Builders of gliders and small aeroplanes need a servo that moves a control surface through a pushrod and holds it against the air load. It must drop into trays they already have and accept the arms they already own. We are a consumer model brand. We sell it under our own label and have it made under contract, so every piece must go together the same way without fitting by hand.

The product is a mini radio-control servo of the 20 g class, with one rotary output and an arm that the builder drills to suit. It lives with vibration, dust and dry grass, but not with water. We pack the mounting screws and grommets separately.

The maker assembles small electromechanical goods by hand at benches. Its gear-cutting tools go no finer than module 0.3.

| Need | Target or limit |
|---|---|
| Volume | 50,000 a year |
| Price from the factory | at most 8 euros |
| Stall torque at 4.8 V | 0.25 N m |
| Lasting pushrod pull | 10 N at 8 mm radius |
| Speed at 4.8 V, no load | 0.15 s for 60° |
| Controlled travel | 90° each side of neutral |
| Lost motion at the output | at most 1.5° |
| Supply | 4.8 to 6 V; 2.9 W stalled at 4.8 V |
| Mass without lead | at most 22 g |
| Length over ears and lead exit | at most 42 mm |
| Height with arm and screw | at most 44 mm |
| Tray opening | 28.7 x 13.5 mm |
| Mounting | 2 mm screws, 33.2 mm apart, in grommets with a 4.3 mm waist |
| Arm fitting | 25-tooth spline, 3.9 mm across, M2 screw |
| Lead | at least 180 mm, three-pole receiver plug, 2.54 mm pitch |

---

**What the pushrod asks of the shaft**

1. *Loads.* A pull of 10 N at 8 mm is 0.08 N m for good. Stall is 0.25 N m, or 0.25 / 0.008 = 31 N at the rod. At 6 V a brushed motor gives about 6 / 4.8 = 1.25 times as much, so teeth and bearings must stand 0.31 N m and 39 N, or 44 N if the rod is hooked at 7.1 mm.

2. *Motor.* I take a bought brushed motor: 12 mm can with flats 10 mm apart, 15 mm long, 12,500 rpm, 2 mN m at stall. It draws 0.6 A x 4.8 V = 2.9 W. A coreless motor would respond faster, but the price rules it out. The motor stands upright. Lying down, it would need a right-angle mesh, whose depth would have to be set by hand.

**A gear train that climbs past its own output shaft**

3. *Ratio.* 60° in 0.15 s is 67 rpm, so the ratio must be near 187. Four spur meshes give 190.5. Three equal meshes would need about 5.75 each, or 52 teeth on a nine-tooth pinion. At module 0.25 that wheel is 13 mm across, as wide as the whole case.

| Mesh | Teeth | Module | Centres | Face |
|---|---|---|---|---|
| 1 | 9:43 | 0.20 | 5.2 mm | 0.9 mm |
| 2 | 9:35 | 0.25 | 5.5 mm | 0.8 mm |
| 3 | 9:35 | 0.25 | 5.5 mm | 1.3 mm |
| 4 | 11:29 | 0.30 | 6.0 mm | 3.0 mm |

4. *Stacking.* Gears 1 and 3 share a 1.2 mm pin, and gear 2 runs on a 1 mm pin 0.3 mm off the motor's axis. Gear 3's wheel has a radius of 4.5 mm and stands 6 mm from the output axis. Above the output wheel it would cut into the 4 mm bearing seat. It therefore runs below, 0.2 mm clear of a 2.6 mm spindle, and the train climbs toward the output.

5. *Tooth materials.* The last mesh carries 0.25 / 0.00435 = 57 N. With a form factor of 0.33, that is 57 / (3 x 0.3 x 0.33) = 190 MPa, far beyond acetal. Gears 2, 3 and the output are 42CrMo4. The module 0.25 wheels and the output's spline are too fine for the maker's hobs, so each steel gear is one metal injection moulding, wheel and pinion or spline together. The two small pinions are brass, turned from drawn pinion wire. Of the gears, only the first wheel is acetal; its teeth see about 2 N.

6. *Play.* Metal teeth are thinned by 0.015 mm and bores are 0.02 mm over their pins. The last mesh alone gives 0.03 / 4.35 rad = 0.4°; all four give 0.6° at the output.

**Holding the output straight under a side pull**

7. *Two unlike bearings.* The output wheel lies between a 4 x 8 x 3 ball bearing in the turret and a 2 x 5 x 3 bronze bush in the deck, 13.15 mm apart. The pushrod pulls from above, so the ball bearing takes most. At 4.8 V, with the rod at 8 mm, it sees at worst 31 x 20.1 / 13.15 + 61 x 9.1 / 13.15 = 90 N. At 6 V, with the rod at 7.1 mm, it sees 120 N, against 140 N static. With the rod pulling the opposite way, the bush takes 35 to 47 N. A second ball bearing would spend money where the shaft turns slowly and bronze serves: 47 / (2 x 3) = 8 MPa, and oil-soaked bronze bears about 10 MPa even when turning.

8. *End float.* The spindle has 0.05 mm over the bush and the bearing 0.15 mm under the turret's lip, so the case screws cannot clamp the bearing.

9. *Angle and stops.* A potentiometer grips the flatted tail of the output gear directly, with no coupler. A fin under the output wheel meets two deck blocks at 95° either side, 5° beyond control. At stall it presses with 0.25 / 0.0035 = 71 N on 3.1 mm², or 23 MPa, and 29 MPa at 6 V.

**Three shells, split where hands must reach**

10. *Layout.* The middle case carries a 0.9 mm deck, with gears above and motor and potentiometer below. Two shells would bury one side. All three are PA6-GF30 with 1.05 mm walls and 0.6° draft. Machined metal shells would miss the price. The ears belong to the gear cover, so the ball bearing's load goes straight to the tray.

11. *Fastening.* Four 1.4 x 22 screws run from below through two shells into the gear cover. The motor has two threaded holes, but one lies under the middle pin's boss. One M1.6 screw therefore holds it up, and four ribs on its flats take its torque.

12. *Board and lead.* The 25.4 x 10.4 mm board lies under the motor and is soldered straight to the motor's tags and the potentiometer's legs, without loose wires. PET film keeps the can off the copper. A foam cushion pushes the board up; the ledges below stand 0.15 mm clear, so the shells do not pinch it. The lead runs 200 mm from a soft sleeve, which both lower shells squeeze by 0.22 mm a side. A bow of slack inside keeps a pull off the solder.

13. *Arm.* An acetal disc, 20 mm across, lets the builder drill at any of twelve marks, at 7.1 or 8 mm radius.

**Making**

- Shells, horn, first wheel, sleeve: injection moulded. The shells part at their seams. The two lower ones are gated there, in pockets 0.3 mm deep in the far end wall, and the stubs are cut off below its face. Standing 0.5 mm proud, they would fill the 28.7 mm tray opening.
- Second and third gears: metal injection moulded, reamed, hardened.
- Output gear: metal injection moulded, tapped, hardened, then ground on journal and bearing seat in one holding.
- Board: two layers, all parts on top. Its controller is bought programmed, and the program holds the last angle when the pulses stop: a surface flapping free can bring the model down on someone.
- Insulator, cushion, label: die cut.
- Bought: motor, potentiometer, ball bearing, bush, pins, screws, lead with plug.

**Assembly and service**

1. Press the bush and pins into the deck.
2. Press the pinion on the motor, push the motor up between its ribs, and screw it from above.
3. Press the first pinion into its wheel; drop gears 1, 2 and 3 on their pins.
4. Press the ball bearing on the output gear, insert it at neutral, grease the train, and close the gear cover. A rib guides the cover before it meets the pins.
5. With the spline on an anvil, push the potentiometer onto the tail with a flat punch under body and ears; drive its two screws.
6. Stick the insulator on the board and solder the lead to it, fit the board, solder tags and legs, and seat the sleeve.
7. Close the bottom cover with its cushion, drive four screws, trim over the signal wire, and fit label, horn and horn screw.

The output wheel traps gear 3, and pulling it out frees its tail from the potentiometer. Refitting needs the punch, and the board unsoldered to let it in, so a gear change is workshop work. I accept that for the missing coupler.

**Check against the brief**

| Target | Verdict |
|---|---|
| Price | Not costed; the maker must quote before release. Served by the brushed motor, one ball bearing, moulded shells and one-piece steel gears |
| 0.25 N m stall | To be tested: 2 mN m x 190.5 x 0.66 = 0.251 N m leaves no margin for a lower efficiency |
| 10 N at 8 mm | Needs a third of stall; motor heating to be tested |
| 0.15 s for 60° | Missed by 0.002 s: 0.152 s by calculation. A faster winding alone would cut the stall to 0.251 x 12,500 / 12,700 = 0.247 N m, so before release a motor with less friction must be found that turns the greased train at 190.5 x 66.7 = 12,700 rpm at 4.8 V, still with 2 mN m on 2.88 W. A sample must prove it, as even a motor without losses would reach only 2.88 / 0.002 = 1,440 rad/s, or 13,750 rpm |
| 90° each side | Met; stops at 95° |
| Lost motion 1.5° | To be tested; estimated 1.25° with bore play |
| Supply, 2.9 W | Power met on paper, with the logic's 3 mA: 0.603 A x 4.8 V = 2.89 W; to be measured. The motor is rated at 4.8 V, so running at 6 V is to be tested |
| 22 g | Met by estimate, 19.5 g; to be weighed |
| Length 42 mm | Met, 37.9 mm |
| Height 44 mm | Met, 39.9 mm |
| Tray opening | Width met, 13 mm. Length missed: the shells' 28.2 mm leave 0.5 mm of clearance, but even bent the 2.4 mm thick sleeve cannot pass. Before release the lead's exit must be reworked and tried in a 28.7 mm opening |
| Mounting, spline, M2, plug | Met in size: 4.3 mm seats 33.2 mm apart; 25 teeth, 3.9 mm across; M2 thread; three poles at 2.54 mm. Arms that builders own are still to be tried on the spline |
| Lead 180 mm | Met, 200 mm |
| Vibration and dust | To be tested; locking patches on horn and motor screws, seams stepped along 20 mm of each long side, no gaskets |
| 50,000 a year | Moulded and bought parts suit it; bench time to be tested |

Weak spots, all still open:

- Mesh 3's flanks, with 27 N on a 1.3 mm face, see an estimated 1,600 MPa at a 4.8 V stall, the last mesh's 1,340 MPa, and both more at 6 V, so stalls must be short. The controller's program must be given a limit that eases the current in a long stall.
- The pins' 0.01 mm press is less than mouldings scatter. Some will be a push fit, held in by blind seats at both ends. As every piece must go together the same way, the press has to be raised above the scatter measured on sample decks.
- There is no brake. The controller holds the last angle only while it has supply; without supply the output goes limp. Whether builders may be told to fit a second supply is a question for the brand, not yet answered.

None of the changes due before release is in the model yet: it still has the 12,500 rpm motor, the present lead exit, the 0.01 mm press and no stall limit.

design.py (build123d, millimetres) builds the pieces and their assembly, and ends with product, the parts list, where each made piece names the folder of its shop programs. Its other words: bodies: what moves as one, the first standing still; joins: how the copies of a body hold; joints: a tree, each at 0 in the pose drawn; stops: copies that meet at the end of a range; couples: gears, screws, belts and cables; cables: drawn only; order: each copy with the way it comes from, and how far; show: about six seconds of the product at work; yearly: how many are made in a year; spec: the ratings, loads, sizes and flows of such a product; drives: what moves each axis; tools: tool points with their payload. Part 1 of 2:

FILE: design.py
"""Mini radio-control servo, 20 g class: three moulded shells, four spur meshes, potentiometer feedback, disc horn."""

from math import acos, cos, hypot, pi, prod, radians, sin, tan

from build123d import *


# ---- Case. The three shells share one origin, under the middle of the footprint.
CASE_L, CASE_W, CORNER_R = 28.2, 13, 1  # at the lower seam
CASE_Z, LOW_SEAM, TOP_SEAM = 0.5, 7, 19.5  # it stands on its screw heads
DRAFT = 0.6
WALL, FLOOR = 1.05, 1
TOP_L, TOP_W = (s - 2 * (TOP_SEAM - LOW_SEAM) * tan(radians(DRAFT)) for s in (CASE_L, CASE_W))
TONGUE_L, TONGUE_T, TONGUE_H, GROOVE_DEPTH, SEAM_PLAY = 20, 0.5, 0.6, 0.75, 0.05
SEAM_BREAK = 0.1
LEAD_IN, TONGUE_LEAD, INSIDE_R = 0.3, 0.2, 0.3
SCREW_X, SCREW_Y = 12.6, 5
SCREW_D, SCREW_PITCH, SCREW_L = 1.4, 0.45, 22
SCREW_HEAD_D, SCREW_HEAD_H = 2.9, 1.5
SCREW_HOLE, SCREW_PILOT, PILOT_DEPTH, POST_D = 1.6, 1.2, 5.2, 3.1
NOTCH_D = 3.1
POST_TAPER, RIB_T, MOTOR_RIB_PITCH, MOTOR_RIB_H, POT_BOSS_D = 0.12, 0.8, 4.4, 7, 2.8
STRUT_X, STRUT_Y, STRUT_W = -9.2, 4.4, 1.3
PILOT_X, PILOT_Z = 9.4, 21.8
POCKET_Y, POCKET_W, POCKET_H, POCKET_DEPTH = -2.4, 1.9, 0.8, 0.3  # keeps the gates' stubs inside the outline, so that the case enters its tray

# ---- Gear cover
EAR_SPAN, EAR_T, EAR_R = 37.4, 2, 1.3
SEAT_PITCH, SEAT_D, SEAT_MOUTH = 33.2, 4.3, 3.7  # take 2 mm screws in servo grommets
GUSSET, SCALLOP_D, BLEND_R = 1.4, 6.2, 0.25
ROOF_Z, ROOF_LEAD_Z, ROOF_FAR_Z, ROOF_KNEE_X, ROOF_ARC_X = 27.8, 25.9, 26.1, -10.8, -6
PAD_W, PAD_END_X, PAD_Z = 11.1, 8.8, 28.5
STEP_X, STEP_Z, STEP_R = -3.4, 29.4, 0.7
TURRET_D, TURRET_Z = 10.9, 30.8
NECK_D, NECK_Z, NECK_HOLE = 10, 33.1, 6.2
BOSS_D, CAP_D, CAP_Z = 6.2, 2.7, 30.4
LABEL_X, LABEL_L, LABEL_W, LABEL_T, LABEL_R = 4, 5.2, 9.2, 0.15, 0.8

# ---- Gear train: (module, pinion teeth, wheel teeth) of each mesh from the motor on
MESH_1, MESH_2, MESH_3, MESH_4 = (0.2, 9, 43), (0.25, 9, 35), (0.25, 9, 35), (0.3, 11, 29)
# Such gears are often hobbed wheels on cut pinions. The hobs at hand end at module 0.3, so each steel gear is one metal injection moulding
SHIFT, BACKLASH, ACETAL_BACKLASH = 0.5, 0.015, 0.03  # pinions are shifted out and wheels in; each gear's teeth are thinned by its backlash
TOPPED = 0.1  # modules taken off the pinions' tips, to leave them a land
# The seats on each shell are formed by one tool half and held to 0.02
CENTRES_1, CENTRES_3, CENTRES_4 = (module * (small + large) / 2 for module, small, large in (MESH_1, MESH_3, MESH_4))
OUT_X = -8.3
MID_X = OUT_X + CENTRES_4
END_X, MOTOR_X = MID_X + CENTRES_3, MID_X + CENTRES_1
RATIO = prod(large / small for _, small, large in (MESH_1, MESH_2, MESH_3, MESH_4))  # 190.5
MOTOR_RPM, MOTOR_STALL, EFFICIENCY = 12500, 0.002, 0.66  # at 4.8 V; N m; 0.9 a mesh
STALL_TORQUE = round(MOTOR_STALL * RATIO * EFFICIENCY, 2)
TRAVEL, OVERTRAVEL = 90, 5  # the controller's range to either side of neutral, and how far beyond it the stops stand
TIP_ROOM, THRUST_GAP, END_FLOAT = 0.2, 0.05, 0.1  # beside, under and over a gear
MID_PIN_D, MID_PIN_Z, MID_PIN_L, MID_BOSS_Z = 1.2, 18.6, 11, 20.5
END_PIN_D, END_PIN_Z, END_PIN_L, END_BOSS_Z = 1, 21, 6, 22.5
PIN_TIGHT, PIN_BOSS_D, BORE_PLAY, BORE_CHAMFER = 0.01, 2.6, 0.02, 0.1  # the pins are pressed into the deck and pushed into the cover
MID_BORE, END_BORE = MID_PIN_D + BORE_PLAY, END_PIN_D + BORE_PLAY
MOTOR_PINION_Z, MOTOR_PINION_H, MOTOR_PINION_BORE = 19, 1.3, 0.95
GEAR_1_Z, WHEEL_1_H, HUB_1_H, HUB_1_D, WEB_1_T, WHEEL_1_TIGHT = 19.3, 0.9, 3, 4.8, 0.5, 0.015
PINION_1_Z, PINION_1_H = MID_BOSS_Z + THRUST_GAP + WEB_1_T, 2.5
GEAR_2_Z, WHEEL_2_H, GEAR_2_H = END_BOSS_Z + THRUST_GAP, 0.8, 2.6
GEAR_3_Z, WHEEL_3_H, GEAR_3_H = PINION_1_Z + PINION_1_H + THRUST_GAP, 1.3, 4.5
GATE_R, GATE_WELL_D, GATE_WELL_DEPTH = 2.7, 1.6, 0.3  # a well under each moulded wheel takes the stub of its gate
HOOD_D, HOOD_CEILING, HOOD_ROOF, DROP_ROOM = 5.8, 20.5, 21.3, 0.1  # gear 1 drops straight past the hood

# ---- Output gear; heights from the underside of its wheel
# Its wheel lies between a ball bearing in the turret and a bronze bush in the deck, 13.15 apart.
OUT_Z, WHEEL_4_H, WHEEL_4_ROOM = 25.1, 3, 0.3
BEARING_ID, BEARING_OD, BEARING_H, BEARING_AT, SHOULDER_D = 4, 8, 3, 4.05, 4.8  # MR84 ball bearing, 140 N static
LIP_GAP = 0.15  # end float between the bearing and the turret's lip
BEARING_SHAFT, BEARING_SEAT = 4.006, 7.98  # m5 on the shaft, a light press in the cover
BUSH_ID, BUSH_OD, BUSH_H, BUSH_TIGHT, BUSH_BOSS_D = 2, 5, 3, 0.04, 7  # ISO 2795 sintered bush
SPINDLE_D, JOURNAL_D, TAIL_FLAT, TAIL_L, TAIL_END = 2.6, 1.98, 0.5, 3, -12.3  # the flatted tail is a 2 mm D shaft for the potentiometer
SPLINE_MODULE, SPLINE_TEETH, SPLINE_SHIFT, SPLINE_ANGLE = 0.15, 25, -0.5, 30  # 25-tooth micro servo spline, 3.9 across
SPLINE_L, SPLINE_TIGHT, OUT_H = 3, 0.015, 11.9
TAP_D, TAP_PITCH, TAP_DEPTH, TAP_DRILL_DEPTH = 2, 0.4, 4.2, 5
FIN_R, FIN_T = 4.3, 1.4  # the stop fin, along the spindle
STOP_R, STOP_L, STOP_H = 2.75, 3.5, 2.2  # the deck's stop blocks: inner end, length behind the face, height

# ---- Horn
HORN_D, HORN_T, HORN_Z = 20, 1.8, 35.8
CROWN_D, CROWN_TOP_D, CROWN_H = 10, 5.8, 0.9
HUB_D, HUB_H, HUB_MOUTH = 6.6, 2.5, 4.3
MARK_D, MARK_DEPTH, MARK_ANGLE, MARK_SPREAD, MARK_INNER_R, MARK_OUTER_R = 0.8, 0.15, 54, 25, 7.1, 8
HORN_SCREW_HEAD_D, HORN_SCREW_HEAD_H, HORN_SCREW_TURN = 4.7, 1.4, 29
HORN_SCREW_L, HORN_HOLE = 5, 2.2

# ---- Board, motor, potentiometer
BOARD_Z, BOARD_T, BOARD_L, BOARD_W = 2.1, 0.8, 25.4, 10.4
MOTOR_D, MOTOR_FLATS, MOTOR_L, MOTOR_SCREW_R = 12, 10, 15, 4.5  # N20 can, with two M1.6 holes 9 apart
MOTOR_BUSH_D, MOTOR_BUSH_H, MOTOR_SHAFT_D, MOTOR_TAG_R = 4, 0.7, 1, 4.4
MOTOR_SCREW_D, MOTOR_SCREW_PITCH, MOTOR_SCREW_L, MOTOR_SCREW_HOLE, MOTOR_TAP_DEPTH = 1.6, 0.35, 2.5, 1.8, 2.3
SMALL_HEAD_D, SMALL_HEAD_H = 2.8, 0.9  # of the motor's and the potentiometer's screws
INSULATOR_T, INSULATOR_OVER, INSULATOR_HOLE = 0.2, 0.1, 1.4
BOARD_TOP = BOARD_Z + BOARD_T
DECK_UNDER, DECK_T = BOARD_TOP + INSULATOR_T + MOTOR_L, 0.9
DECK_Z = DECK_UNDER + DECK_T
BUSH_Z = DECK_Z - BUSH_H
MOTOR_PLAY, POT_PLAY, LEDGE_GAP = 0.05, 0.1, 0.15
CUSHION_L, CUSHION_W, CUSHION_R, CUSHION_T = 7.4, 9.6, 1, 0.9  # squeezed by a third, it holds the board up against the motor
POT_Z = BUSH_Z - RIB_T - POT_PLAY  # only its ears bear
POT_D, POT_H, POT_BUSH_D, POT_BUSH_H, POT_SHAFT_D, POT_GRIP = 8.6, 3.2, 3.8, 0.6, 3.1, 0.02
POT_EAR_X, POT_EAR_Y, POT_EAR_D, POT_EAR_T, POT_SCREW_L = 4.4, 3.8, 2.8, 0.8, 4
POT_LEG_D, POT_LEG_Y, POT_LEG_PITCH, LEG_PROUD = 0.4, 3.6, 1.3, 0.3
BOARD_NOTCH_D, BOARD_BUSH_HOLE, TAG_HOLE, LEAD_HOLE, POT_HOLE = 3.7, 4.4, 1.35, 0.8, 0.65
LEAD_PADS = [(-4.4, y) for y in (1.5, 0, -1.5)]  # ground, supply, signal
POT_PADS = [(OUT_X + k * POT_LEG_PITCH, POT_LEG_Y) for k in (-1, 0, 1)]  # 3.3 V, wiper, ground
MOTOR_PADS = [(MOTOR_X + s * MOTOR_TAG_R, 0) for s in (-1, 1)]

# ---- Lead
WIRE_D, LEAD_Z = 1.2, LOW_SEAM
SLEEVE_W, SLEEVE_T, SLEEVE_OUT = 6.8, 2.4, 5.1
SLEEVE_NECK_W, SLEEVE_FLANGE, SLEEVE_SQUEEZE = 5, 0.9, 0.22  # the shells pinch neck and lead together, which takes a pull
SLEEVE_SLOT = 3 * WIRE_D - 0.1, WIRE_D - 0.1  # tight on the lead
SLACK_R, SLACK_RISE = 3.8, 0.6  # the lead's bow inside the case
COIL_X, COIL_Y, COIL_R, COIL_PITCH, COIL_TURNS = -60, -11, 12.5, 1.4, 1.75  # 200 mm of lead, coiled
PLUG_L, PLUG_W, PLUG_T, PLUG_PITCH, CONTACT_W, CONTACT_L = 14, 7.9, 2.7, 2.54, 1.7, 12  # JR servo plug
PLUG_X, PLUG_Y = COIL_X + COIL_R + COIL_PITCH * COIL_TURNS, HORN_D / 2 - PLUG_L

ON_BASE = (Align.CENTER, Align.CENTER, Align.MIN)
HANGING = (Align.CENTER, Align.CENTER, Align.MAX)
CORNERS = [(sx * SCREW_X, sy * SCREW_Y) for sx in (-1, 1) for sy in (-1, 1)]
POT_EARS = [(POT_EAR_X, s * POT_EAR_Y) for s in (-1, 1)]
ROD_ANGLE = radians(MARK_ANGLE + MARK_SPREAD)  # the outer mark that takes the pushrod


# ---------------------------------------------------------------- shared sketches and tools

def level(z):
    return Plane.XY.offset(z)


def polar(r, angle):
    return r * cos(angle), r * sin(angle)


def tip_d(module, teeth, shift):
    return module * (teeth + 2 + 2 * shift - (2 * TOPPED if shift > 0 else 0))


def pinion(mesh):
    return mesh[0], mesh[1], SHIFT


def wheel(mesh):
    return mesh[0], mesh[2], -SHIFT


def toothed(module, teeth, shift, pressure_angle=20, thinned=BACKLASH, tip_room=0):
    """Outline of an involute spur gear with a tooth on +X and rounded roots."""
    alpha, pitch = radians(pressure_angle), 2 * pi / teeth
    tip = tip_d(module, teeth, shift) / 2 + tip_room
    root = module * (teeth / 2 + shift - 1.25) + tip_room
    heel = root + 0.25 * module
    base = module * teeth / 2 * cos(alpha)
    at_base = (module * (pi / 2 + 2 * shift * tan(alpha)) - thinned) / (module * teeth) + tan(alpha) - alpha
    start = max(base, heel)
    flank = []
    for share in (0, 0.15, 0.4, 0.7, 1):
        r = start + share * (tip - start)
        roll = acos(base / r)
        flank.append((r, at_base - tan(roll) + roll))
    foot, land = flank[0][1], flank[-1][1]
    with BuildSketch() as outline:
        with BuildLine():
            for k in range(teeth):
                a = k * pitch
                for side in (-1, 1):
                    Spline([polar(r, a + side * half) for r, half in flank])
                    if heel < base:
                        Line(polar(heel, a + side * foot), polar(base, a + side * foot))
                ThreePointArc(polar(tip, a - land), polar(tip, a), polar(tip, a + land))
                ThreePointArc(polar(heel, a + foot), polar(root, a + pitch / 2), polar(heel, a + pitch - foot))
        make_face()
    return outline.sketch


def motor_outline(play=0):
    with BuildSketch() as outline:
        Circle(MOTOR_D / 2 + play)
        Rectangle(2 * MOTOR_D, MOTOR_FLATS + 2 * play, mode=Mode.INTERSECT)
    return outline.sketch


def flatted(d, flat, grown=0):
    with BuildSketch() as outline:
        Circle(d / 2 + grown)
        with Locations((flat + grown, 0)):
            Rectangle(d, 2 * d, align=(Align.MIN, Align.CENTER), mode=Mode.SUBTRACT)
    return outline.sketch


def tongues(width, play=0):
    """The two ridges that align a seam, on the inner half of the long walls; with play, their grooves."""
    with BuildSketch() as outline:
        with GridLocations(0, width - 2 * WALL + TONGUE_T, 1, 2):
            Rectangle(TONGUE_L + 2 * play, TONGUE_T + 2 * play)
    return outline.sketch


def sleeve_notch():
    """The opening for the sleeve's neck, half in the bottom cover and half in the middle case."""
    with BuildSketch(Plane.YZ.offset(-CASE_L / 2 - WALL)) as outline:
        with Locations((0, LEAD_Z)):
            RectangleRounded(SLEEVE_NECK_W, SLEEVE_T - 2 * SLEEVE_SQUEEZE, 0.5)
    return outline.sketch


def roof_side(inset=0):
    """The gear cover seen from the side: a bevel at the lead end, a level stretch, a falling arc."""
    end, z0 = CASE_L / 2, TOP_SEAM - 1
    with BuildSketch(Plane.XZ) as outline:
        with BuildLine():
            Polyline((end, ROOF_FAR_Z - inset), (end, z0), (-end, z0), (-end, ROOF_LEAD_Z - inset), (ROOF_KNEE_X, ROOF_Z - inset), (ROOF_ARC_X, ROOF_Z - inset))
            TangentArc((ROOF_ARC_X, ROOF_Z - inset), (end, ROOF_FAR_Z - inset), tangent=(1, 0))
        make_face()
        fillet(outline.vertices().filter_by_position(Axis.X, ROOF_KNEE_X - 0.1, ROOF_KNEE_X + 0.1), 2)
    return outline.sketch


def round_seat(part, d):
    """The edges that lie on a circle of that size about an ear's seat."""
    return part.edges().filter_by(lambda e: all(abs(hypot(abs((e @ t).X) - SEAT_PITCH / 2, (e @ t).Y) - d / 2) < 0.11 for t in (0, 0.5, 1)))


def top_rim(part):
    return part.edges().group_by(Axis.Z)[-1]


def bottom_rim(part):
    return part.edges().group_by(Axis.Z)[0]


# ---------------------------------------------------------------- case

def make_bottom_cover():
    floor_z = CASE_Z + FLOOR
    with BuildPart() as room:
        with BuildSketch(level(LOW_SEAM)):
            Rectangle(CASE_L - 2 * WALL, CASE_W - 2 * WALL)
        extrude(amount=floor_z - LOW_SEAM, taper=DRAFT)
        fillet(bottom_rim(room), INSIDE_R)
        # Screw posts; their feet are the ledges under the board's corners
        with Locations(level(floor_z)), Locations(*CORNERS):
            Cone(POST_D / 2 + POST_TAPER / 2, POST_D / 2, LOW_SEAM - floor_z, align=ON_BASE, mode=Mode.SUBTRACT)
        with BuildSketch(level(floor_z)):
            with Locations(*CORNERS):
                Circle(NOTCH_D / 2 + RIB_T)
        extrude(amount=BOARD_Z - LEDGE_GAP - floor_z, mode=Mode.SUBTRACT)
    with BuildPart() as cover:
        with BuildSketch(level(LOW_SEAM)):
            RectangleRounded(CASE_L, CASE_W, CORNER_R)
        extrude(amount=CASE_Z - LOW_SEAM, taper=DRAFT)
        fillet(bottom_rim(cover), 0.4)
        chamfer(top_rim(cover), SEAM_BREAK)
        # Pocket at the gate, under the middle case's
        with Locations((CASE_L / 2, POCKET_Y, LOW_SEAM)):
            Box(2 * POCKET_DEPTH, POCKET_W, 2 * POCKET_H, mode=Mode.SUBTRACT)
        add(room.part, mode=Mode.SUBTRACT)
        extrude(level(LOW_SEAM) * tongues(CASE_W), TONGUE_H, dir=(0, 0, 1))
        chamfer(top_rim(cover).filter_by(Axis.X).filter_by(lambda e: abs(e.center().Y) > CASE_W / 2 - WALL + 0.1), TONGUE_LEAD)
        # Corner notches for the screw heads
        with BuildSketch():
            with GridLocations(2 * SCREW_X + NOTCH_D, 2 * SCREW_Y + NOTCH_D, 2, 2):
                RectangleRounded(2 * NOTCH_D, 2 * NOTCH_D, NOTCH_D / 2)
        extrude(amount=SCREW_HEAD_H, mode=Mode.SUBTRACT)
        with Locations(*CORNERS):
            Cylinder(SCREW_HOLE / 2, LOW_SEAM, align=ON_BASE, mode=Mode.SUBTRACT)
        extrude(sleeve_notch(), 3 * WALL, mode=Mode.SUBTRACT)
    return cover.part


def make_middle_case():
    depth, inner_y = DECK_UNDER - LOW_SEAM, TOP_W / 2 - WALL
    wheel_r, boss_z, ear_z = tip_d(*wheel(MESH_1)) / 2, POT_Z + POT_PLAY, POT_Z - POT_H + POT_EAR_T
    with BuildPart() as room:
        with BuildSketch(level(LOW_SEAM)):
            Rectangle(CASE_L - 2 * WALL, CASE_W - 2 * WALL)
        extrude(amount=depth, taper=DRAFT)
        fillet(top_rim(room), INSIDE_R)
        # Screw posts
        with Locations(level(LOW_SEAM)), Locations(*CORNERS):
            Cone(POST_D / 2, POST_D / 2 + POST_TAPER, depth, align=ON_BASE, mode=Mode.SUBTRACT)
        # Four ramped ribs grip the motor on its flats
        with BuildSketch(*(Plane.YZ.offset(MOTOR_X + side * MOTOR_RIB_PITCH / 2) for side in (-1, 1))):
            face_y, foot_z = MOTOR_FLATS / 2, DECK_UNDER - MOTOR_RIB_H
            Polygon((face_y - 0.03, DECK_UNDER), (face_y + 0.03, foot_z + 1), (CASE_W / 2 - WALL, foot_z), (CASE_W / 2 - WALL, DECK_UNDER), align=None)
            mirror(about=Plane.YZ)
        extrude(amount=RIB_T / 2, both=True, mode=Mode.SUBTRACT)
        # Boss for the output's bush, tied to both side walls
        with BuildSketch(level(DECK_UNDER)):
            with Locations((OUT_X, 0)):
                Circle(BUSH_BOSS_D / 2)
            with Locations((STRUT_X, 0)):
                Rectangle(RIB_T + 0.1, CASE_W)
        extrude(amount=boss_z - DECK_UNDER, taper=DRAFT, mode=Mode.SUBTRACT)
        # Bosses for the potentiometer's ears, tied to the side walls
        with BuildSketch(level(DECK_UNDER)):
            with Locations((OUT_X + POT_EAR_X, 0)), GridLocations(0, 2 * POT_EAR_Y + WALL, 1, 2):
                SlotCenterToCenter(WALL, POT_BOSS_D, rotation=90)
        extrude(amount=ear_z - DECK_UNDER, taper=DRAFT, mode=Mode.SUBTRACT)
    with BuildPart() as deck:
        # Two stop blocks, each square to the output's fin and clear of gear 1, and a rib that pilots the cover before it meets the pins
        with BuildSketch(level(DECK_Z)):
            with Locations(Location((OUT_X, 0), 90 - TRAVEL - OVERTRAVEL)), Locations((FIN_T / 2, STOP_R)):
                Rectangle(STOP_L, CASE_W / 2, align=(Align.MIN, Align.MIN))
            mirror(about=Plane.XZ)
            with Locations((MID_X, 0)):
                Circle(wheel_r + TIP_ROOM, mode=Mode.SUBTRACT)
            Rectangle(CASE_L, 2 * inner_y + TONGUE_T, mode=Mode.INTERSECT)
        extrude(amount=STOP_H, taper=DRAFT)
        with BuildSketch(level(DECK_Z)):
            with Locations((PILOT_X, 0)):
                Rectangle(RIB_T + 0.1, 2 * inner_y + TONGUE_T)
        extrude(amount=PILOT_Z - DECK_Z, taper=DRAFT)
        with BuildSketch(Plane.YZ):
            y, z = inner_y - SEAM_PLAY, TOP_SEAM + TONGUE_H
            Polygon((y, z), (CASE_W, z), (CASE_W, PILOT_Z), (y - 0.5, PILOT_Z), (y - 0.02, PILOT_Z - 0.5), align=None)
            mirror(about=Plane.YZ)
        extrude(amount=CASE_L, both=True, mode=Mode.SUBTRACT)
    with BuildPart() as hood:
        # It covers the motor pinion, is open toward gear 1, and carries the end pin's boss
        with Locations((MOTOR_X, 0, DECK_Z)):
            Cylinder(HOOD_D / 2, HOOD_ROOF - DECK_Z, align=ON_BASE)
        with Locations((END_X, 0, DECK_Z)):
            Cylinder(PIN_BOSS_D / 2, END_BOSS_Z - DECK_Z, align=ON_BASE)
        split(bisect_by=Plane.YZ.offset(MID_X + wheel_r + DROP_ROOM))
    with BuildPart() as case:
        with BuildSketch(level(LOW_SEAM)):
            RectangleRounded(CASE_L, CASE_W, CORNER_R)
        extrude(amount=TOP_SEAM - LOW_SEAM, taper=DRAFT)
        chamfer(top_rim(case), SEAM_BREAK)
        # Pocket at the gate, in the far wall
        with Locations((CASE_L / 2, POCKET_Y, LOW_SEAM)):
            Box(2 * POCKET_DEPTH, POCKET_W, 2 * POCKET_H, mode=Mode.SUBTRACT)
        add(room.part, mode=Mode.SUBTRACT)
        # Two struts run down the side walls and on inside the bottom cover, to the board's lead end
        with BuildSketch(level(DECK_UNDER)):
            with Locations((STRUT_X, 0)), GridLocations(0, 2 * STRUT_Y + STRUT_W, 1, 2):
                Rectangle(STRUT_W, STRUT_W)
        extrude(amount=BOARD_TOP - DECK_UNDER, taper=DRAFT)
        with BuildSketch(Plane.YZ):
            y = CASE_W / 2 - WALL - SEAM_PLAY
            Polygon((y, LOW_SEAM), (y - 0.1, BOARD_TOP), (CASE_W, BOARD_TOP), (CASE_W, LOW_SEAM), align=None)
            mirror(about=Plane.YZ)
        extrude(amount=CASE_L, both=True, mode=Mode.SUBTRACT)
        with Locations(Plane((OUT_X, 0, ear_z), z_dir=(0, 0, -1), x_dir=(1, 0, 0))), Locations(*POT_EARS):
            CounterSinkHole(SCREW_PILOT / 2, SCREW_D / 2, POT_SCREW_L - POT_EAR_T + 0.55, 90)
        # Gear deck: a shallow grease tray under all the gears, between the two tongues
        with BuildSketch(level(DECK_Z)):
            Rectangle(TOP_L - 2 * WALL, 2 * inner_y)
            with Locations(*CORNERS):
                Circle(POST_D / 2, mode=Mode.SUBTRACT)
        extrude(amount=TOP_SEAM - DECK_Z, mode=Mode.SUBTRACT)
        extrude(level(TOP_SEAM) * tongues(TOP_W), TONGUE_H, dir=(0, 0, 1))
        chamfer(top_rim(case).filter_by(Axis.X).filter_by(lambda e: abs(e.center().Y) > inner_y + 0.1), TONGUE_LEAD)
        add([deck.part, hood.part])
        with Locations((MID_X, 0, DECK_Z)):
            Cylinder(PIN_BOSS_D / 2, MID_BOSS_Z - DECK_Z, align=ON_BASE)
        # Seats of both pins and the bush, pilots of motor and potentiometer, hole for the motor's screw
        for x, d, top, floor in ((MID_X, MID_PIN_D - PIN_TIGHT, MID_BOSS_Z, MID_PIN_Z), (END_X, END_PIN_D - PIN_TIGHT, END_BOSS_Z, END_PIN_Z)):
            with Locations((x, 0, top)):
                CounterSinkHole(d / 2, d / 2 + 0.15, top - floor, 90)
        with Locations((OUT_X, 0, DECK_Z)):
            CounterSinkHole((BUSH_OD - BUSH_TIGHT) / 2, BUSH_OD / 2 + LEAD_IN, BUSH_H, 90)
        for x, z, d, top in ((OUT_X, boss_z, POT_BUSH_D + POT_PLAY, BUSH_Z), (MOTOR_X, DECK_UNDER, MOTOR_BUSH_D + MOTOR_PLAY, HOOD_CEILING)):
            with Locations(Plane((x, 0, z), z_dir=(0, 0, -1))):
                CounterSinkHole(d / 2, d / 2 + LEAD_IN, top - z, 90)
        with Locations((MOTOR_X + MOTOR_SCREW_R, 0, DECK_UNDER)):
            Cylinder(MOTOR_SCREW_HOLE / 2, DECK_T, align=ON_BASE, mode=Mode.SUBTRACT)
        with Locations(*CORNERS):
            Cylinder(SCREW_HOLE / 2, TOP_SEAM, align=ON_BASE, mode=Mode.SUBTRACT)
        extrude(level(LOW_SEAM) * tongues(CASE_W, SEAM_PLAY), GROOVE_DEPTH, dir=(0, 0, 1), mode=Mode.SUBTRACT)
        extrude(sleeve_notch(), 3 * WALL, mode=Mode.SUBTRACT)
    return case.part


def make_gear_cover():
    height, lead_end, base_z = ROOF_Z + 1 - TOP_SEAM, -TOP_L / 2, ROOF_LEAD_Z - 0.4
    ear_z = TOP_SEAM + EAR_T
    with BuildPart() as body:
        with BuildSketch(level(TOP_SEAM)):
            RectangleRounded(TOP_L, TOP_W, CORNER_R)
        extrude(amount=height, taper=DRAFT)
        extrude(roof_side(), CASE_W, both=True, mode=Mode.INTERSECT)
        fillet(body.edges().filter_by(lambda e: e.bounding_box().min.Z > ear_z and e.bounding_box().size.Y < TOP_W - 2 * CORNER_R + 0.1
                                      and (abs(e.center().Y) > 1 or abs(e.center().X) > SCREW_X)), 0.45)
    with BuildPart() as pad:
        with BuildSketch(level(base_z)):
            with Locations((PAD_END_X, 0)):
                Rectangle(PAD_END_X - OUT_X, PAD_W, align=(Align.MAX, Align.CENTER))
        extrude(amount=PAD_Z - base_z, taper=DRAFT)
        fillet(top_rim(pad).sort_by(Axis.X)[-1], 1)
        fillet(pad.edges().filter_by(lambda e: abs(e.center().Y) > 1 and e.center().Z > base_z + 0.1 and e.center().X > OUT_X + 1), 0.45)
    with BuildPart() as step:
        with BuildSketch(level(base_z)):
            with Locations((STEP_X, 0)):
                Rectangle(STEP_X - lead_end - 0.1, PAD_W, align=(Align.MAX, Align.CENTER))
        extrude(amount=STEP_Z - base_z, taper=DRAFT)
        fillet(top_rim(step).sort_by(Axis.X)[-1], STEP_R)
        fillet(step.edges().filter_by(lambda e: e.center().Z > base_z + 0.1 and (abs(e.center().Y) > 1 or e.center().X < OUT_X)), 0.35)
    with BuildPart() as room:
        with BuildSketch(level(TOP_SEAM)):
            with Locations((lead_end + WALL, 0)):
                Rectangle(SCREW_X - lead_end - WALL, TOP_W - 2 * WALL, align=(Align.MIN, Align.CENTER))
        extrude(amount=height, taper=DRAFT)
        extrude(roof_side(FLOOR), CASE_W, both=True, mode=Mode.INTERSECT)
        fillet(room.edges().filter_by(lambda e: e.bounding_box().min.Z > ear_z and abs(e.center().Y) > 1), INSIDE_R)
        with BuildSketch(level(base_z)):
            with Locations((PAD_END_X - WALL, 0)):
                Rectangle(PAD_END_X - WALL - OUT_X, PAD_W - 2 * WALL, align=(Align.MAX, Align.CENTER))
        extrude(amount=PAD_Z - FLOOR - base_z)
        fillet(top_rim(room), INSIDE_R)
        with Locations(level(TOP_SEAM)), Locations(*CORNERS):
            Cone(POST_D / 2 - 0.1, POST_D / 2, height, align=ON_BASE, mode=Mode.SUBTRACT)
        with Locations((END_X, 0, GEAR_2_Z + GEAR_2_H + END_FLOAT)):
            Cylinder(PIN_BOSS_D / 2, height, align=ON_BASE, mode=Mode.SUBTRACT)
        with Locations((MID_X, 0, base_z)):
            Cylinder(tip_d(*pinion(MESH_4)) / 2 + TIP_ROOM, GEAR_3_Z + GEAR_3_H + END_FLOAT - base_z, align=ON_BASE)
        # Room for the output wheel, and the bearing's seat behind a long lead-in
        with BuildSketch(Plane.XZ.shift_origin((OUT_X, 0, 0))):
            wheel_r, seat_r = tip_d(*wheel(MESH_4)) / 2 + TIP_ROOM, BEARING_SEAT / 2
            ceiling, lip = OUT_Z + WHEEL_4_H + WHEEL_4_ROOM, OUT_Z + BEARING_AT + BEARING_H + LIP_GAP
            Polygon((0, TOP_SEAM), (wheel_r + 0.1, TOP_SEAM), (wheel_r, ceiling), (seat_r + LEAD_IN, ceiling), (seat_r, OUT_Z + BEARING_AT),
                    (seat_r, lip), (NECK_HOLE / 2, lip), (NECK_HOLE / 2, NECK_Z), (0, NECK_Z), align=None)
        revolve(axis=Axis((OUT_X, 0, 0), (0, 0, 1)))
    with BuildPart() as cover:
        # Forked ears on gussets, scalloped for the grommets
        with BuildSketch(level(TOP_SEAM)):
            RectangleRounded(EAR_SPAN, TOP_W, EAR_R)
        extrude(amount=EAR_T + GUSSET, taper=DRAFT)
        with BuildSketch(Plane.XZ):
            root = TOP_L / 2 - 0.1
            Polygon((0, TOP_SEAM), (EAR_SPAN, TOP_SEAM), (EAR_SPAN, ear_z), (root + GUSSET, ear_z), (root, ear_z + GUSSET), (0, ear_z + GUSSET), align=None)
            mirror(about=Plane.YZ)
        extrude(amount=CASE_W, both=True, mode=Mode.INTERSECT)
        with BuildSketch(level(TOP_SEAM)):
            with GridLocations(SEAT_PITCH, 0, 2, 1):
                Circle(SEAT_D / 2)
            with GridLocations(EAR_SPAN, 0, 2, 1):
                Rectangle(EAR_SPAN - SEAT_PITCH, SEAT_MOUTH)
        extrude(amount=EAR_T + GUSSET, mode=Mode.SUBTRACT)
        fillet(cover.edges().filter_by(lambda e: abs(e.center().X) > EAR_SPAN / 2 - 0.1 and abs(e.center().Y) < SEAT_D / 2), 0.4)
        fillet(cover.edges().filter_by(lambda e: abs(e.center().X) > TOP_L / 2 and e.center().Z > ear_z - 0.1
                                       and (abs(e.center().Y) > SCREW_Y or abs(e.center().X) > SEAT_PITCH / 2 + 0.5)), 0.2)
        with Locations((-SEAT_PITCH / 2, 0, ear_z)):
            Cylinder(SCALLOP_D / 2, GUSSET, align=ON_BASE, mode=Mode.SUBTRACT)
        add([body.part, pad.part, step.part])
        with Locations((SEAT_PITCH / 2, 0, ear_z)):
            Cone(SCALLOP_D / 2, SCALLOP_D / 2 + 0.1, height, align=ON_BASE, mode=Mode.SUBTRACT)
        # Blends: scallop, seats, and the feet of the gussets
        fillet(round_seat(cover, SCALLOP_D).filter_by(lambda e: e.center().X > 0 and e.center().Z > ear_z + GUSSET), BLEND_R)
        fillet(round_seat(cover, SEAT_D).group_by(Axis.Z)[-1], 0.2)
        fillet(cover.edges().filter_by(Axis.Y).filter_by(lambda e: abs(abs(e.center().X) - root - GUSSET) < 0.01), 0.8)
        # Turret with its bearing neck, and the boss and cap over the middle pin
        for x, d, top, edge in ((MID_X, BOSS_D, STEP_Z, 0.15), (MID_X, CAP_D, CAP_Z, 0.15), (OUT_X, TURRET_D, TURRET_Z, 0.4), (OUT_X, NECK_D, NECK_Z, 0.4)):
            with BuildSketch(Plane.XZ.shift_origin((x, 0, 0))) as half:
                Polygon((0, ROOF_Z), (d / 2, ROOF_Z), (d / 2 - 0.05, top), (0, top), align=None)
                fillet(half.vertices().group_by(Axis.Y)[-1].sort_by(Axis.X)[-1], edge)
            revolve(axis=Axis((x, 0, 0), (0, 0, 1)))
        with BuildSketch(level(PAD_Z)):
            with Locations((LABEL_X, 0)):
                RectangleRounded(LABEL_L + 0.3, LABEL_W + 0.3, LABEL_R + 0.15)
        extrude(amount=-LABEL_T, mode=Mode.SUBTRACT)
        # Inside: gear room, pin seats, pilot holes and seam grooves
        add(room.part, mode=Mode.SUBTRACT)
        for x, d, mouth, top in ((MID_X, MID_PIN_D, GEAR_3_Z + GEAR_3_H, MID_PIN_Z + MID_PIN_L), (END_X, END_PIN_D, GEAR_2_Z + GEAR_2_H, END_PIN_Z + END_PIN_L)):
            with Locations(Plane((x, 0, mouth + END_FLOAT), z_dir=(0, 0, -1))):
                CounterSinkHole(d / 2, d / 2 + LEAD_IN, top - mouth + END_FLOAT, 110)
        with Locations(Plane((0, 0, TOP_SEAM), z_dir=(0, 0, -1), x_dir=(1, 0, 0))), Locations(*CORNERS):
            CounterSinkHole(SCREW_PILOT / 2, SCREW_D / 2, PILOT_DEPTH, 90)
        extrude(level(TOP_SEAM) * tongues(TOP_W, SEAM_PLAY), GROOVE_DEPTH, dir=(0, 0, 1), mode=Mode.SUBTRACT)
    return cover.part


def make_label():
    with BuildPart() as label:
        with BuildSketch():
            RectangleRounded(LABEL_L, LABEL_W, LABEL_R)
        extrude(amount=LABEL_T)
    return label.part


def make_cushion():
    """Foam under the board, round the motor's rear bush."""
    with BuildPart() as cushion:
        with BuildSketch():
            RectangleRounded(CUSHION_L, CUSHION_W, CUSHION_R)
            Circle(BOARD_BUSH_HOLE / 2, mode=Mode.SUBTRACT)
        extrude(amount=CUSHION_T)
    return cushion.part


def make_insulator():
    """Self-adhesive film between the motor's can and the board's copper."""
    with BuildPart() as film:
        with BuildSketch():
            add(motor_outline(INSULATOR_OVER))
            Circle(BOARD_BUSH_HOLE / 2, mode=Mode.SUBTRACT)
            with GridLocations(2 * MOTOR_TAG_R, 0, 2, 1):
                Circle(INSULATOR_HOLE / 2, mode=Mode.SUBTRACT)
        extrude(amount=INSULATOR_T)
    return film.part


def make_lead_sleeve():
    """Origin on the lead's axis, at the case's outer face."""
    with BuildPart() as sleeve:
        for x, length, width in ((-SLEEVE_OUT, SLEEVE_OUT, SLEEVE_W), (0, WALL, SLEEVE_NECK_W), (WALL, SLEEVE_FLANGE, SLEEVE_W)):
            with BuildSketch(Plane.YZ.offset(x)):
                RectangleRounded(width, SLEEVE_T, 0.5)
            extrude(amount=length)
        fillet(sleeve.edges().group_by(Axis.X)[0], 0.25)
        with BuildSketch(Plane.YZ):
            SlotOverall(*SLEEVE_SLOT)
        extrude(amount=SLEEVE_OUT, both=True, mode=Mode.SUBTRACT)
    return sleeve.part


# ---------------------------------------------------------------- gears

def plain_pinion(mesh, height, bore):
    with BuildPart() as gear:
        extrude(toothed(*pinion(mesh)), height)
        with Locations(Plane.YX):
            CounterSinkHole(bore / 2, bore / 2 + BORE_CHAMFER, counter_sink_angle=90)
    return gear.part


def make_motor_pinion():
    return plain_pinion(MESH_1, MOTOR_PINION_H, MOTOR_PINION_BORE)


def make_first_pinion():
    return plain_pinion(MESH_2, PINION_1_H, MID_BORE)


def make_first_wheel():
    """Its hub is a cup over the middle pin's boss, and rests on it by a web; the first pinion is pressed in above the web and keyed by its teeth."""
    web_top = PINION_1_Z - GEAR_1_Z
    with BuildPart() as gear:
        extrude(toothed(*wheel(MESH_1), thinned=ACETAL_BACKLASH), WHEEL_1_H)
        Cylinder(HUB_1_D / 2, HUB_1_H, align=ON_BASE)
        Cylinder(PIN_BOSS_D / 2 + TIP_ROOM, web_top - WEB_1_T, align=ON_BASE, mode=Mode.SUBTRACT)
        with Locations(Plane.YX.offset(WEB_1_T - web_top)):
            CounterSinkHole(MID_PIN_D / 2 + 0.05, MID_PIN_D / 2 + LEAD_IN, counter_sink_angle=90)
        extrude(level(web_top) * toothed(*pinion(MESH_2), thinned=BACKLASH + WHEEL_1_TIGHT, tip_room=-WHEEL_1_TIGHT), HUB_1_H, mode=Mode.SUBTRACT)
        with Locations((0, 0, HUB_1_H)):
            Cone(MID_BORE / 2, tip_d(*pinion(MESH_2)) / 2 + 0.1, 0.4, align=HANGING, mode=Mode.SUBTRACT)
        with Locations((GATE_R, 0)):
            Cylinder(GATE_WELL_D / 2, GATE_WELL_DEPTH, align=ON_BASE, mode=Mode.SUBTRACT)
    return gear.part


def compound_gear(driven, driving, wheel_h, height, bore):
    """The wheel of one mesh under the pinion of the next."""
    with BuildPart() as gear:
        extrude(toothed(*wheel(driven)), wheel_h)
        extrude(toothed(*pinion(driving)), height)
        with Locations(Plane.YX):
            CounterSinkHole(bore / 2, bore / 2 + BORE_CHAMFER, counter_sink_angle=90)
        with Locations((GATE_R, 0)):
            Cylinder(GATE_WELL_D / 2, GATE_WELL_DEPTH, align=ON_BASE, mode=Mode.SUBTRACT)
    return gear.part


def make_second_gear(bore=END_BORE):
    return compound_gear(MESH_2, MESH_3, WHEEL_2_H, GEAR_2_H, bore)


def make_third_gear(bore=MID_BORE):
    return compound_gear(MESH_3, MESH_4, WHEEL_3_H, GEAR_3_H, bore)


def spline(play=0):
    return toothed(SPLINE_MODULE, SPLINE_TEETH, SPLINE_SHIFT, SPLINE_ANGLE, -play, play)


def drill_point(d):
    return d / 2 / tan(radians(59))


def output_blank(stock=0):
    """The output gear before drilling, with that much grinding stock on journal and bearing seat."""
    journal_r, seat_r, seat_top = JOURNAL_D / 2 + stock, BEARING_SHAFT / 2 + stock, BEARING_AT + BEARING_H
    neck_r, thrust = tip_d(SPLINE_MODULE, SPLINE_TEETH, SPLINE_SHIFT) / 2 + 0.01, DECK_Z + THRUST_GAP - OUT_Z
    with BuildPart() as gear:
        # Tail, journal, spindle, shoulder, bearing seat and neck
        with BuildSketch(Plane.XZ):
            Polygon((0, TAIL_END), (journal_r - LEAD_IN, TAIL_END), (journal_r, TAIL_END + LEAD_IN), (journal_r, thrust), (SPINDLE_D / 2, thrust), (SPINDLE_D / 2, 0),
                    (SHOULDER_D / 2, 0), (SHOULDER_D / 2, BEARING_AT), (seat_r, BEARING_AT), (seat_r, seat_top), (neck_r, seat_top + LEAD_IN),
                    (neck_r, OUT_H - SPLINE_L), (0, OUT_H - SPLINE_L), align=None)
        revolve(axis=Axis.Z)
        extrude(toothed(*wheel(MESH_4)), WHEEL_4_H)
        extrude(level(OUT_H - SPLINE_L) * spline(), SPLINE_L)
        # Lead-in on the spline
        with BuildSketch(Plane.XZ):
            Polygon((neck_r - LEAD_IN, OUT_H), (neck_r, OUT_H - LEAD_IN), (neck_r, OUT_H), align=None)
        revolve(axis=Axis.Z, mode=Mode.SUBTRACT)
        # Stop fin, away from the other gears at neutral
        Box(FIN_R, FIN_T, OUT_Z - DECK_Z - TIP_ROOM, align=(Align.MAX, Align.CENTER, Align.MAX))
        with Locations((TAIL_FLAT, 0, TAIL_END)):
            Box(SPINDLE_D, SPINDLE_D, TAIL_L, align=(Align.MIN, Align.CENTER, Align.MIN), mode=Mode.SUBTRACT)
    return gear.part


def make_output_gear():
    core = TAP_D - TAP_PITCH
    with BuildPart() as gear:
        add(output_blank())
        # M2 thread for the horn screw
        with Locations((0, 0, OUT_H)):
            CounterBoreHole(core / 2, TAP_D / 2, TAP_DEPTH, TAP_DRILL_DEPTH)
        with Locations((0, 0, OUT_H - TAP_DRILL_DEPTH)):
            Cone(0, core / 2, drill_point(core), align=HANGING, mode=Mode.SUBTRACT)
    return gear.part


def make_horn():
    """Origin under the disc."""
    socket_top = OUT_Z + OUT_H - HORN_Z
    with BuildPart() as horn:
        with BuildSketch(Plane.XZ) as half:
            Polygon((0, -HUB_H), (HUB_D / 2 - 0.06, -HUB_H), (HUB_D / 2, 0), (HORN_D / 2, 0), (HORN_D / 2, HORN_T), (CROWN_D / 2, HORN_T),
                    (CROWN_TOP_D / 2, HORN_T + CROWN_H), (0, HORN_T + CROWN_H), align=None)
            fillet(half.vertices().group_by(Axis.X)[-1], 0.35)
            fillet(half.vertices().filter_by(lambda v: abs(v.X - CROWN_D / 2) < 0.01), 4)
            fillet(half.vertices().filter_by(lambda v: abs(v.X - CROWN_TOP_D / 2) < 0.01), 1.5)
            fillet(half.vertices().filter_by(lambda v: abs(v.X - HUB_D / 2) < 0.01), 0.5)
        revolve(axis=Axis.Z)
        # Spline socket, a push fit, with chamfered teeth behind a plain lead-in
        with Locations(Plane.YX.offset(HUB_H)):
            CounterSinkHole(HUB_MOUTH / 2, HUB_MOUTH / 2 + LEAD_IN, HUB_H + socket_top - SPLINE_L, 90)
        with Locations(level(socket_top - SPLINE_L)):
            Cone(HUB_MOUTH / 2, HUB_MOUTH / 2 - 2 * LEAD_IN, 2 * LEAD_IN, align=ON_BASE, mode=Mode.SUBTRACT)
        extrude(level(socket_top - SPLINE_L) * spline(-SPLINE_TIGHT), SPLINE_L, mode=Mode.SUBTRACT)
        Hole(HORN_HOLE / 2)
        # Centre marks for the pushrod holes, four groups of three
        for r, turn in ((MARK_INNER_R, 0), (MARK_OUTER_R, -MARK_SPREAD), (MARK_OUTER_R, MARK_SPREAD)):
            with Locations(level(HORN_T)), PolarLocations(r, 4, MARK_ANGLE + turn):
                Cone(0.1, MARK_D / 2, MARK_DEPTH, align=HANGING, mode=Mode.SUBTRACT)
    return horn.part


def make_board():
    with BuildPart() as board:
        with BuildSketch():
            Rectangle(BOARD_L, BOARD_W)
            for places, d in ((CORNERS, BOARD_NOTCH_D), ([(MOTOR_X, 0)], BOARD_BUSH_HOLE), (MOTOR_PADS, TAG_HOLE), (LEAD_PADS, LEAD_HOLE), (POT_PADS, POT_HOLE)):
                with Locations(*places):
                    Circle(d / 2, mode=Mode.SUBTRACT)
        extrude(amount=BOARD_T)
    return board.part


# ---------------------------------------------------------------- bought parts

def cross_screw(d, length, head_d, head_h, rim):
    """A domed head with a cross recess on z = 0; the shank points to -z."""
    with BuildPart() as screw:
        with BuildSketch(Plane.XZ):
            with BuildLine():
                Polyline((0, head_h), (0, -length), (0.35 * d, -length), (d / 2, 0.25 * d - length), (d / 2, 0), (head_d / 2, 0), (head_d / 2, rim))
                TangentArc((0, head_h), (head_d / 2, rim), tangent=(1, 0))
            make_face()
        revolve(axis=Axis.Z)
        with BuildSketch(Plane.XZ) as wing:
            Polygon((-0.1 * d, 0.2 * head_h), (0.1 * d, 0.2 * head_h), (0.75 * d, head_h), (-0.75 * d, head_h), align=None)
        for turn in (0, 90):
            extrude(wing.sketch.rotate(Axis.Z, turn), 0.15 * d, both=True, mode=Mode.SUBTRACT)
        with Locations((0, 0, head_h)):
            Cone(0.1 * d, 0.42 * d, 0.7 * head_h, align=HANGING, mode=Mode.SUBTRACT)
    return screw.part


def make_case_screw():
    return cross_screw(SCREW_D, SCREW_L, SCREW_HEAD_D, SCREW_HEAD_H, 1)


def make_potentiometer_screw():
    return cross_screw(SCREW_D, POT_SCREW_L, SMALL_HEAD_D, SMALL_HEAD_H, 0.45)


def make_motor_screw():
    return cross_screw(MOTOR_SCREW_D, MOTOR_SCREW_L, SMALL_HEAD_D, SMALL_HEAD_H, 0.45)


def make_horn_screw():
    return cross_screw(TAP_D, HORN_SCREW_L, HORN_SCREW_HEAD_D, HORN_SCREW_HEAD_H, 0.45)


def dowel(d, length):
    with BuildPart() as pin:
        Cylinder(d / 2, length, align=ON_BASE)
        chamfer(pin.edges().filter_by(GeomType.CIRCLE), 0.12)
    return pin.part


def make_middle_pin():
    return dowel(MID_PIN_D, MID_PIN_L)


def make_end_pin():
    return dowel(END_PIN_D, END_PIN_L)


def make_output_bush():
    with BuildPart() as bush:
        Cylinder(BUSH_OD / 2, BUSH_H, align=ON_BASE)
        Hole(BUSH_ID / 2)
        chamfer(bush.edges().filter_by(GeomType.CIRCLE), 0.1)
    return bush.part


def ring(inner, outer):
    with BuildPart() as race:
        Cylinder(outer / 2, BEARING_H, align=ON_BASE)
        Hole(inner / 2)
        chamfer(race.edges().filter_by(GeomType.CIRCLE).filter_by(lambda e: min(abs(2 * e.radius - d) for d in (BEARING_ID, BEARING_OD)) < 0.01), 0.1)
    return race.part


def make_bearing_inner_ring():
    return ring(BEARING_ID, SHOULDER_D + 0.1)


def make_bearing_outer_ring():
    return ring(SHOULDER_D + 0.2, BEARING_OD)


def make_motor_stator():
    """Can, bushes and tags; origin in the front face."""
    with BuildPart() as motor:
        extrude(motor_outline(), -MOTOR_L)
        fillet(top_rim(motor), 0.4)
        Cylinder(MOTOR_BUSH_D / 2, MOTOR_BUSH_H, align=ON_BASE)
        with Locations(level(-MOTOR_L)):
            Cylinder(MOTOR_BUSH_D / 2, 1, align=HANGING)
            with GridLocations(2 * MOTOR_TAG_R, 0, 2, 1):
                Box(0.3, 1.1, INSULATOR_T + BOARD_T + LEG_PROUD, align=HANGING)
        with GridLocations(2 * MOTOR_SCREW_R, 0, 2, 1):
            Cylinder(MOTOR_SCREW_D / 2, MOTOR_TAP_DEPTH, align=HANGING, mode=Mode.SUBTRACT)
        with Locations((0, 0, MOTOR_BUSH_H)):
            Hole(MOTOR_SHAFT_D / 2 + 0.02, MOTOR_L)
    return motor.part


def make_motor_rotor():
    with BuildPart() as shaft:
        with Locations((0, 0, MOTOR_PINION_Z + MOTOR_PINION_H - DECK_UNDER)):
            Cylinder(MOTOR_SHAFT_D / 2, MOTOR_L + 1.5, align=HANGING)
        chamfer(top_rim(shaft), 0.1)
    return shaft.part


def make_potentiometer_body():
    """Origin in the face toward the deck; its three legs reach through the board."""
    with BuildPart() as pot:
        Cylinder(POT_D / 2, POT_H, align=HANGING)
        Cylinder(POT_BUSH_D / 2, POT_BUSH_H, align=ON_BASE)
        with BuildSketch(level(-POT_H)):
            for x, y in POT_EARS:
                SlotCenterPoint((x / 2, y / 2), (x, y), POT_EAR_D)
            with Locations(*POT_EARS):
                Circle(SCREW_HOLE / 2, mode=Mode.SUBTRACT)
        extrude(amount=POT_EAR_T)
        with Locations((0, POT_LEG_Y, -POT_H)), GridLocations(POT_LEG_PITCH, 0, 3, 1):
            Cylinder(POT_LEG_D / 2, POT_Z - POT_H - BOARD_Z + LEG_PROUD, align=HANGING)
        with Locations((0, 0, POT_BUSH_H)):
            Hole(POT_SHAFT_D / 2 + 0.05, POT_H)
    return pot.part


def make_potentiometer_shaft():
    """The hollow acetal rotor. It floats a little in the body, and grips the output's flatted tail."""
    with BuildPart() as shaft:
        with Locations((0, 0, POT_BUSH_H)):
            Cylinder(POT_SHAFT_D / 2, POT_H - THRUST_GAP, align=HANGING)
            Cone(TAIL_FLAT - 0.1, JOURNAL_D / 2 + LEAD_IN, 0.9, align=HANGING, mode=Mode.SUBTRACT)
        extrude(flatted(JOURNAL_D, TAIL_FLAT, -POT_GRIP), POT_H, both=True, mode=Mode.SUBTRACT)
    return shaft.part


def make_plug_housing():
    """Lies on z = 0 and points to -y; two bevelled edges key it."""
    with BuildPart() as plug:
        Box(PLUG_W, PLUG_L, PLUG_T, align=(Align.CENTER, Align.MAX, Align.MIN))
        chamfer(top_rim(plug).filter_by(Axis.Y), 0.6)
        with GridLocations(PLUG_PITCH, 0, 3, 1):
            with Locations((0, 0, PLUG_T / 2)):
                Box(CONTACT_W, PLUG_L - 1, CONTACT_W, align=(Align.CENTER, Align.MAX, Align.CENTER), mode=Mode.SUBTRACT)
                Box(1, PLUG_L, 1, align=(Align.CENTER, Align.MAX, Align.CENTER), mode=Mode.SUBTRACT)
            with Locations((0, -0.6 * PLUG_L, PLUG_T)):
                Box(1.2, 3.5, PLUG_T / 2, align=HANGING, mode=Mode.SUBTRACT)
    return plug.part

def make_plug_contact():
    """A crimp socket for 0.64 mm square pins."""
    with BuildPart() as contact:
        Box(CONTACT_W, CONTACT_L, CONTACT_W, align=(Align.CENTER, Align.MAX, Align.CENTER))
        with Locations((0, -CONTACT_L, 0)):
            Box(0.64, CONTACT_L / 2, 0.64, align=(Align.CENTER, Align.MIN, Align.CENTER), mode=Mode.SUBTRACT)
    return contact.part


# ---------------------------------------------------------------- wires

def lead_wire(k):
    """Way of one wire of the flat lead (k: 0 brown, 1 red, 2 orange) from the board through the sleeve and the coil to the plug."""
    side, (pad_x, pad_y), crest = 1 - k, LEAD_PADS[k], LEAD_Z + SLACK_RISE
    inner_x, outer_x = -CASE_L / 2 + WALL + SLEEVE_FLANGE, -CASE_L / 2 - SLEEVE_OUT
    way = [((pad_x, pad_y, BOARD_TOP - 0.1), (0, 0, 1)), ((pad_x, pad_y, crest - SLACK_R), (0, 0, 1)), ((pad_x - SLACK_R, side * WIRE_D, crest), (-1, 0, 0)),
           ((inner_x, side * WIRE_D, LEAD_Z), (-1, 0, 0)), ((outer_x, side * WIRE_D, LEAD_Z), (-1, 0, 0))]
    for x, y, twist, rate in ((-24, 0.5, 45, 10), (-29, 1.2, 90, 7), (-34, 1.7, 112, 0)):  # the ribbon turns on edge
        a, swing = radians(twist), side * WIRE_D * radians(rate)
        way.append(((x, y + side * WIRE_D * cos(a), LEAD_Z + side * WIRE_D * sin(a)), (-1, 0.1 - swing * sin(a), swing * cos(a))))
    on_edge = 1.5 * WIRE_D
    for quarter in range(round(4 * COIL_TURNS) + 1):
        a, z = pi / 2 * (1 + quarter), max(on_edge, LEAD_Z - (LEAD_Z - on_edge) * quarter / 2)
        x, y = polar(COIL_R + COIL_PITCH * quarter / 4, a)
        way.append(((COIL_X + x, COIL_Y + y, z + side * WIRE_D), (-sin(a), cos(a), -0.35 * (quarter == 1))))
    way.append(((PLUG_X + side * PLUG_PITCH, PLUG_Y + 1, PLUG_T / 2), (0, 1, 0)))
    return [["case", list(at), list(toward)] for at, toward in way]


if __name__ == "__main__":
    case_screw, potentiometer_screw, contact = make_case_screw(), make_potentiometer_screw(), make_plug_contact()
    # All tooth counts are odd, so with a tooth of each gear on +X every tooth meets a gap
    assembly = Compound(children=[
        Location() * make_middle_case(),  # Middle case-1
        Location() * make_bottom_cover(),  # Bottom cover-1
        Location() * make_gear_cover(),  # Gear cover-1
        *[Location((x, y, SCREW_HEAD_H), (180, 0, 0)) * case_screw for x, y in CORNERS],  # Case screw
        Location((LABEL_X, 0, PAD_Z - LABEL_T)) * make_label(),  # Label-1
        Location((-CASE_L / 2, 0, LEAD_Z)) * make_lead_sleeve(),  # Lead sleeve-1
        Location((MOTOR_X, 0, CASE_Z + FLOOR)) * make_cushion(),  # Cushion-1
        Location((0, 0, BOARD_Z)) * make_board(),  # Board-1
        Location((MOTOR_X, 0, BOARD_TOP)) * make_insulator(),  # Insulator-1
        Location((MOTOR_X, 0, DECK_UNDER)) * make_motor_stator(),  # Motor stator-1
        Location((MOTOR_X, 0, DECK_UNDER)) * make_motor_rotor(),  # Motor rotor-1
        Location((MOTOR_X, 0, MOTOR_PINION_Z)) * make_motor_pinion(),  # Motor pinion-1
        Location((MOTOR_X + MOTOR_SCREW_R, 0, DECK_Z)) * make_motor_screw(),  # Motor screw-1
        Location((OUT_X, 0, POT_Z)) * make_potentiometer_body(),  # Potentiometer body-1
        Location((OUT_X, 0, POT_Z)) * make_potentiometer_shaft(),  # Potentiometer shaft-1
        *[Location((OUT_X + x, y, POT_Z - POT_H), (180, 0, 0)) * potentiometer_screw for x, y in POT_EARS],  # Potentiometer screw
        Location((MID_X, 0, MID_PIN_Z)) * make_middle_pin(),  # Middle pin-1
        Location((END_X, 0, END_PIN_Z)) * make_end_pin(),  # End pin-1
        Location((MID_X, 0, GEAR_1_Z)) * make_first_wheel(),  # First wheel-1
        Location((MID_X, 0, PINION_1_Z)) * make_first_pinion(),  # First pinion-1
        Location((END_X, 0, GEAR_2_Z)) * make_second_gear(),  # Second gear-1
        Location((MID_X, 0, GEAR_3_Z)) * make_third_gear(),  # Third gear-1
        Location((OUT_X, 0, OUT_Z)) * make_output_gear(),  # Output gear-1
        Location((OUT_X, 0, BUSH_Z)) * make_output_bush(),  # Output bush-1
        Location((OUT_X, 0, OUT_Z + BEARING_AT)) * make_bearing_inner_ring(),  # Bearing inner ring-1
        Location((OUT_X, 0, OUT_Z + BEARING_AT)) * make_bearing_outer_ring(),  # Bearing outer ring-1
        Location((OUT_X, 0, HORN_Z)) * make_horn(),  # Horn-1
        Location((OUT_X, 0, HORN_Z + HORN_T + CROWN_H), (0, 0, HORN_SCREW_TURN)) * make_horn_screw(),  # Horn screw-1
        Location((PLUG_X, PLUG_Y, 0), (0, 0, 180)) * make_plug_housing(),  # Plug housing-1
        *[Location((PLUG_X + s * PLUG_PITCH, PLUG_Y + 1, PLUG_T / 2), (0, 0, 180)) * contact for s in (1, 0, -1)],  # Plug contact
    ])

UP, DOWN = [0, 0, 1], [0, 0, -1]
ROD_AT = [OUT_X + MARK_OUTER_R * cos(ROD_ANGLE), MARK_OUTER_R * sin(ROD_ANGLE), HORN_Z + HORN_T]
MOTOR = "brushed DC motor N20, 4.8 V 0.6 A, 12500 rpm, 2 mN m stall, knurled 1 mm shaft"
POTENTIOMETER = "servo potentiometer 5k linear, 220 deg, hollow shaft for a 2 mm D shaft, long legs"
GEAR_STEEL = "alloy steel 42CrMo4"
PLUG = "JR plug, 3 crimp sockets at 2.54 mm, 3 A, on its lead"
BEARING = "ball bearing MR84ZZ 4 x 8 x 3"


def made(folder, material, finish):
    return {"folder": folder, "material": material, "finish": finish}


def screw(name, d, pitch, length):
    return {"bought": name, "material": "steel", "finish": "nickel", "threads": [{"male": True, "d": d, "pitch": pitch, "from": [0, 0, 0], "to": [0, 0, -length]}]}


def hinge(name, x, z):
    return {"name": name, "type": "hinge", "on": "case", "moves": name, "at": [x, 0, z], "axis": UP}


def meshing(follows, drive, mesh, small, large):
    return {"follows": follows, "drive": drive, "ratio": -mesh[2] / mesh[1], "between": [small, large]}


product = {
    "name": "Mini RC servo",
    "yearly": 50000,
    "pieces": {
        "Middle case": made("middle_case", "PA6-GF30", "#26262a plastic"),
        "Bottom cover": made("bottom_cover", "PA6-GF30", "#26262a plastic"),
        "Gear cover": made("gear_cover", "PA6-GF30", "#26262a plastic"),
        "Label": made("label", "PET", "#b4b4b0 plastic"),
        "Lead sleeve": made("lead_sleeve", "TPE", "black rubber"),
        "Cushion": made("cushion", "foam", "black rubber"),
        "Insulator": made("insulator", "PET", "white plastic"),
        "Board": made("board", "FR4", "green plastic"),
        "Motor pinion": made("motor_pinion", "brass C360", "brass"),
        "First wheel": made("first_wheel", "acetal (POM)", "white plastic"),
        "First pinion": made("first_pinion", "brass C360", "brass"),
        "Second gear": made("second_gear", GEAR_STEEL, "steel"),
        "Third gear": made("third_gear", GEAR_STEEL, "steel"),
        "Output gear": {**made("output_gear", GEAR_STEEL, "steel"),
                        "threads": [{"male": False, "d": TAP_D, "pitch": TAP_PITCH, "from": [0, 0, OUT_H], "to": [0, 0, OUT_H - TAP_DEPTH]}]},
        "Horn": made("horn", "acetal (POM)", "#e4e6df plastic"),
        "Case screw": screw("thread-forming pan head screw 1.4 x 22, cross recess, nickel plated", SCREW_D, -SCREW_PITCH, SCREW_L),
        "Potentiometer screw": screw("thread-forming pan head screw 1.4 x 4, cross recess, nickel plated", SCREW_D, -SCREW_PITCH, POT_SCREW_L),
        "Motor screw": screw("pan head screw M1.6 x 2.5, cross recess, nickel plated, with locking patch", MOTOR_SCREW_D, MOTOR_SCREW_PITCH, MOTOR_SCREW_L),
        "Horn screw": screw("truss head screw M2 x 5, cross recess, nickel plated, with nylon locking patch", TAP_D, TAP_PITCH, HORN_SCREW_L),
        "Middle pin": {"bought": "hardened ground steel pin 1.2 x 11", "material": "steel", "finish": "steel"},
        "End pin": {"bought": "hardened ground steel pin 1 x 6", "material": "steel", "finish": "steel"},
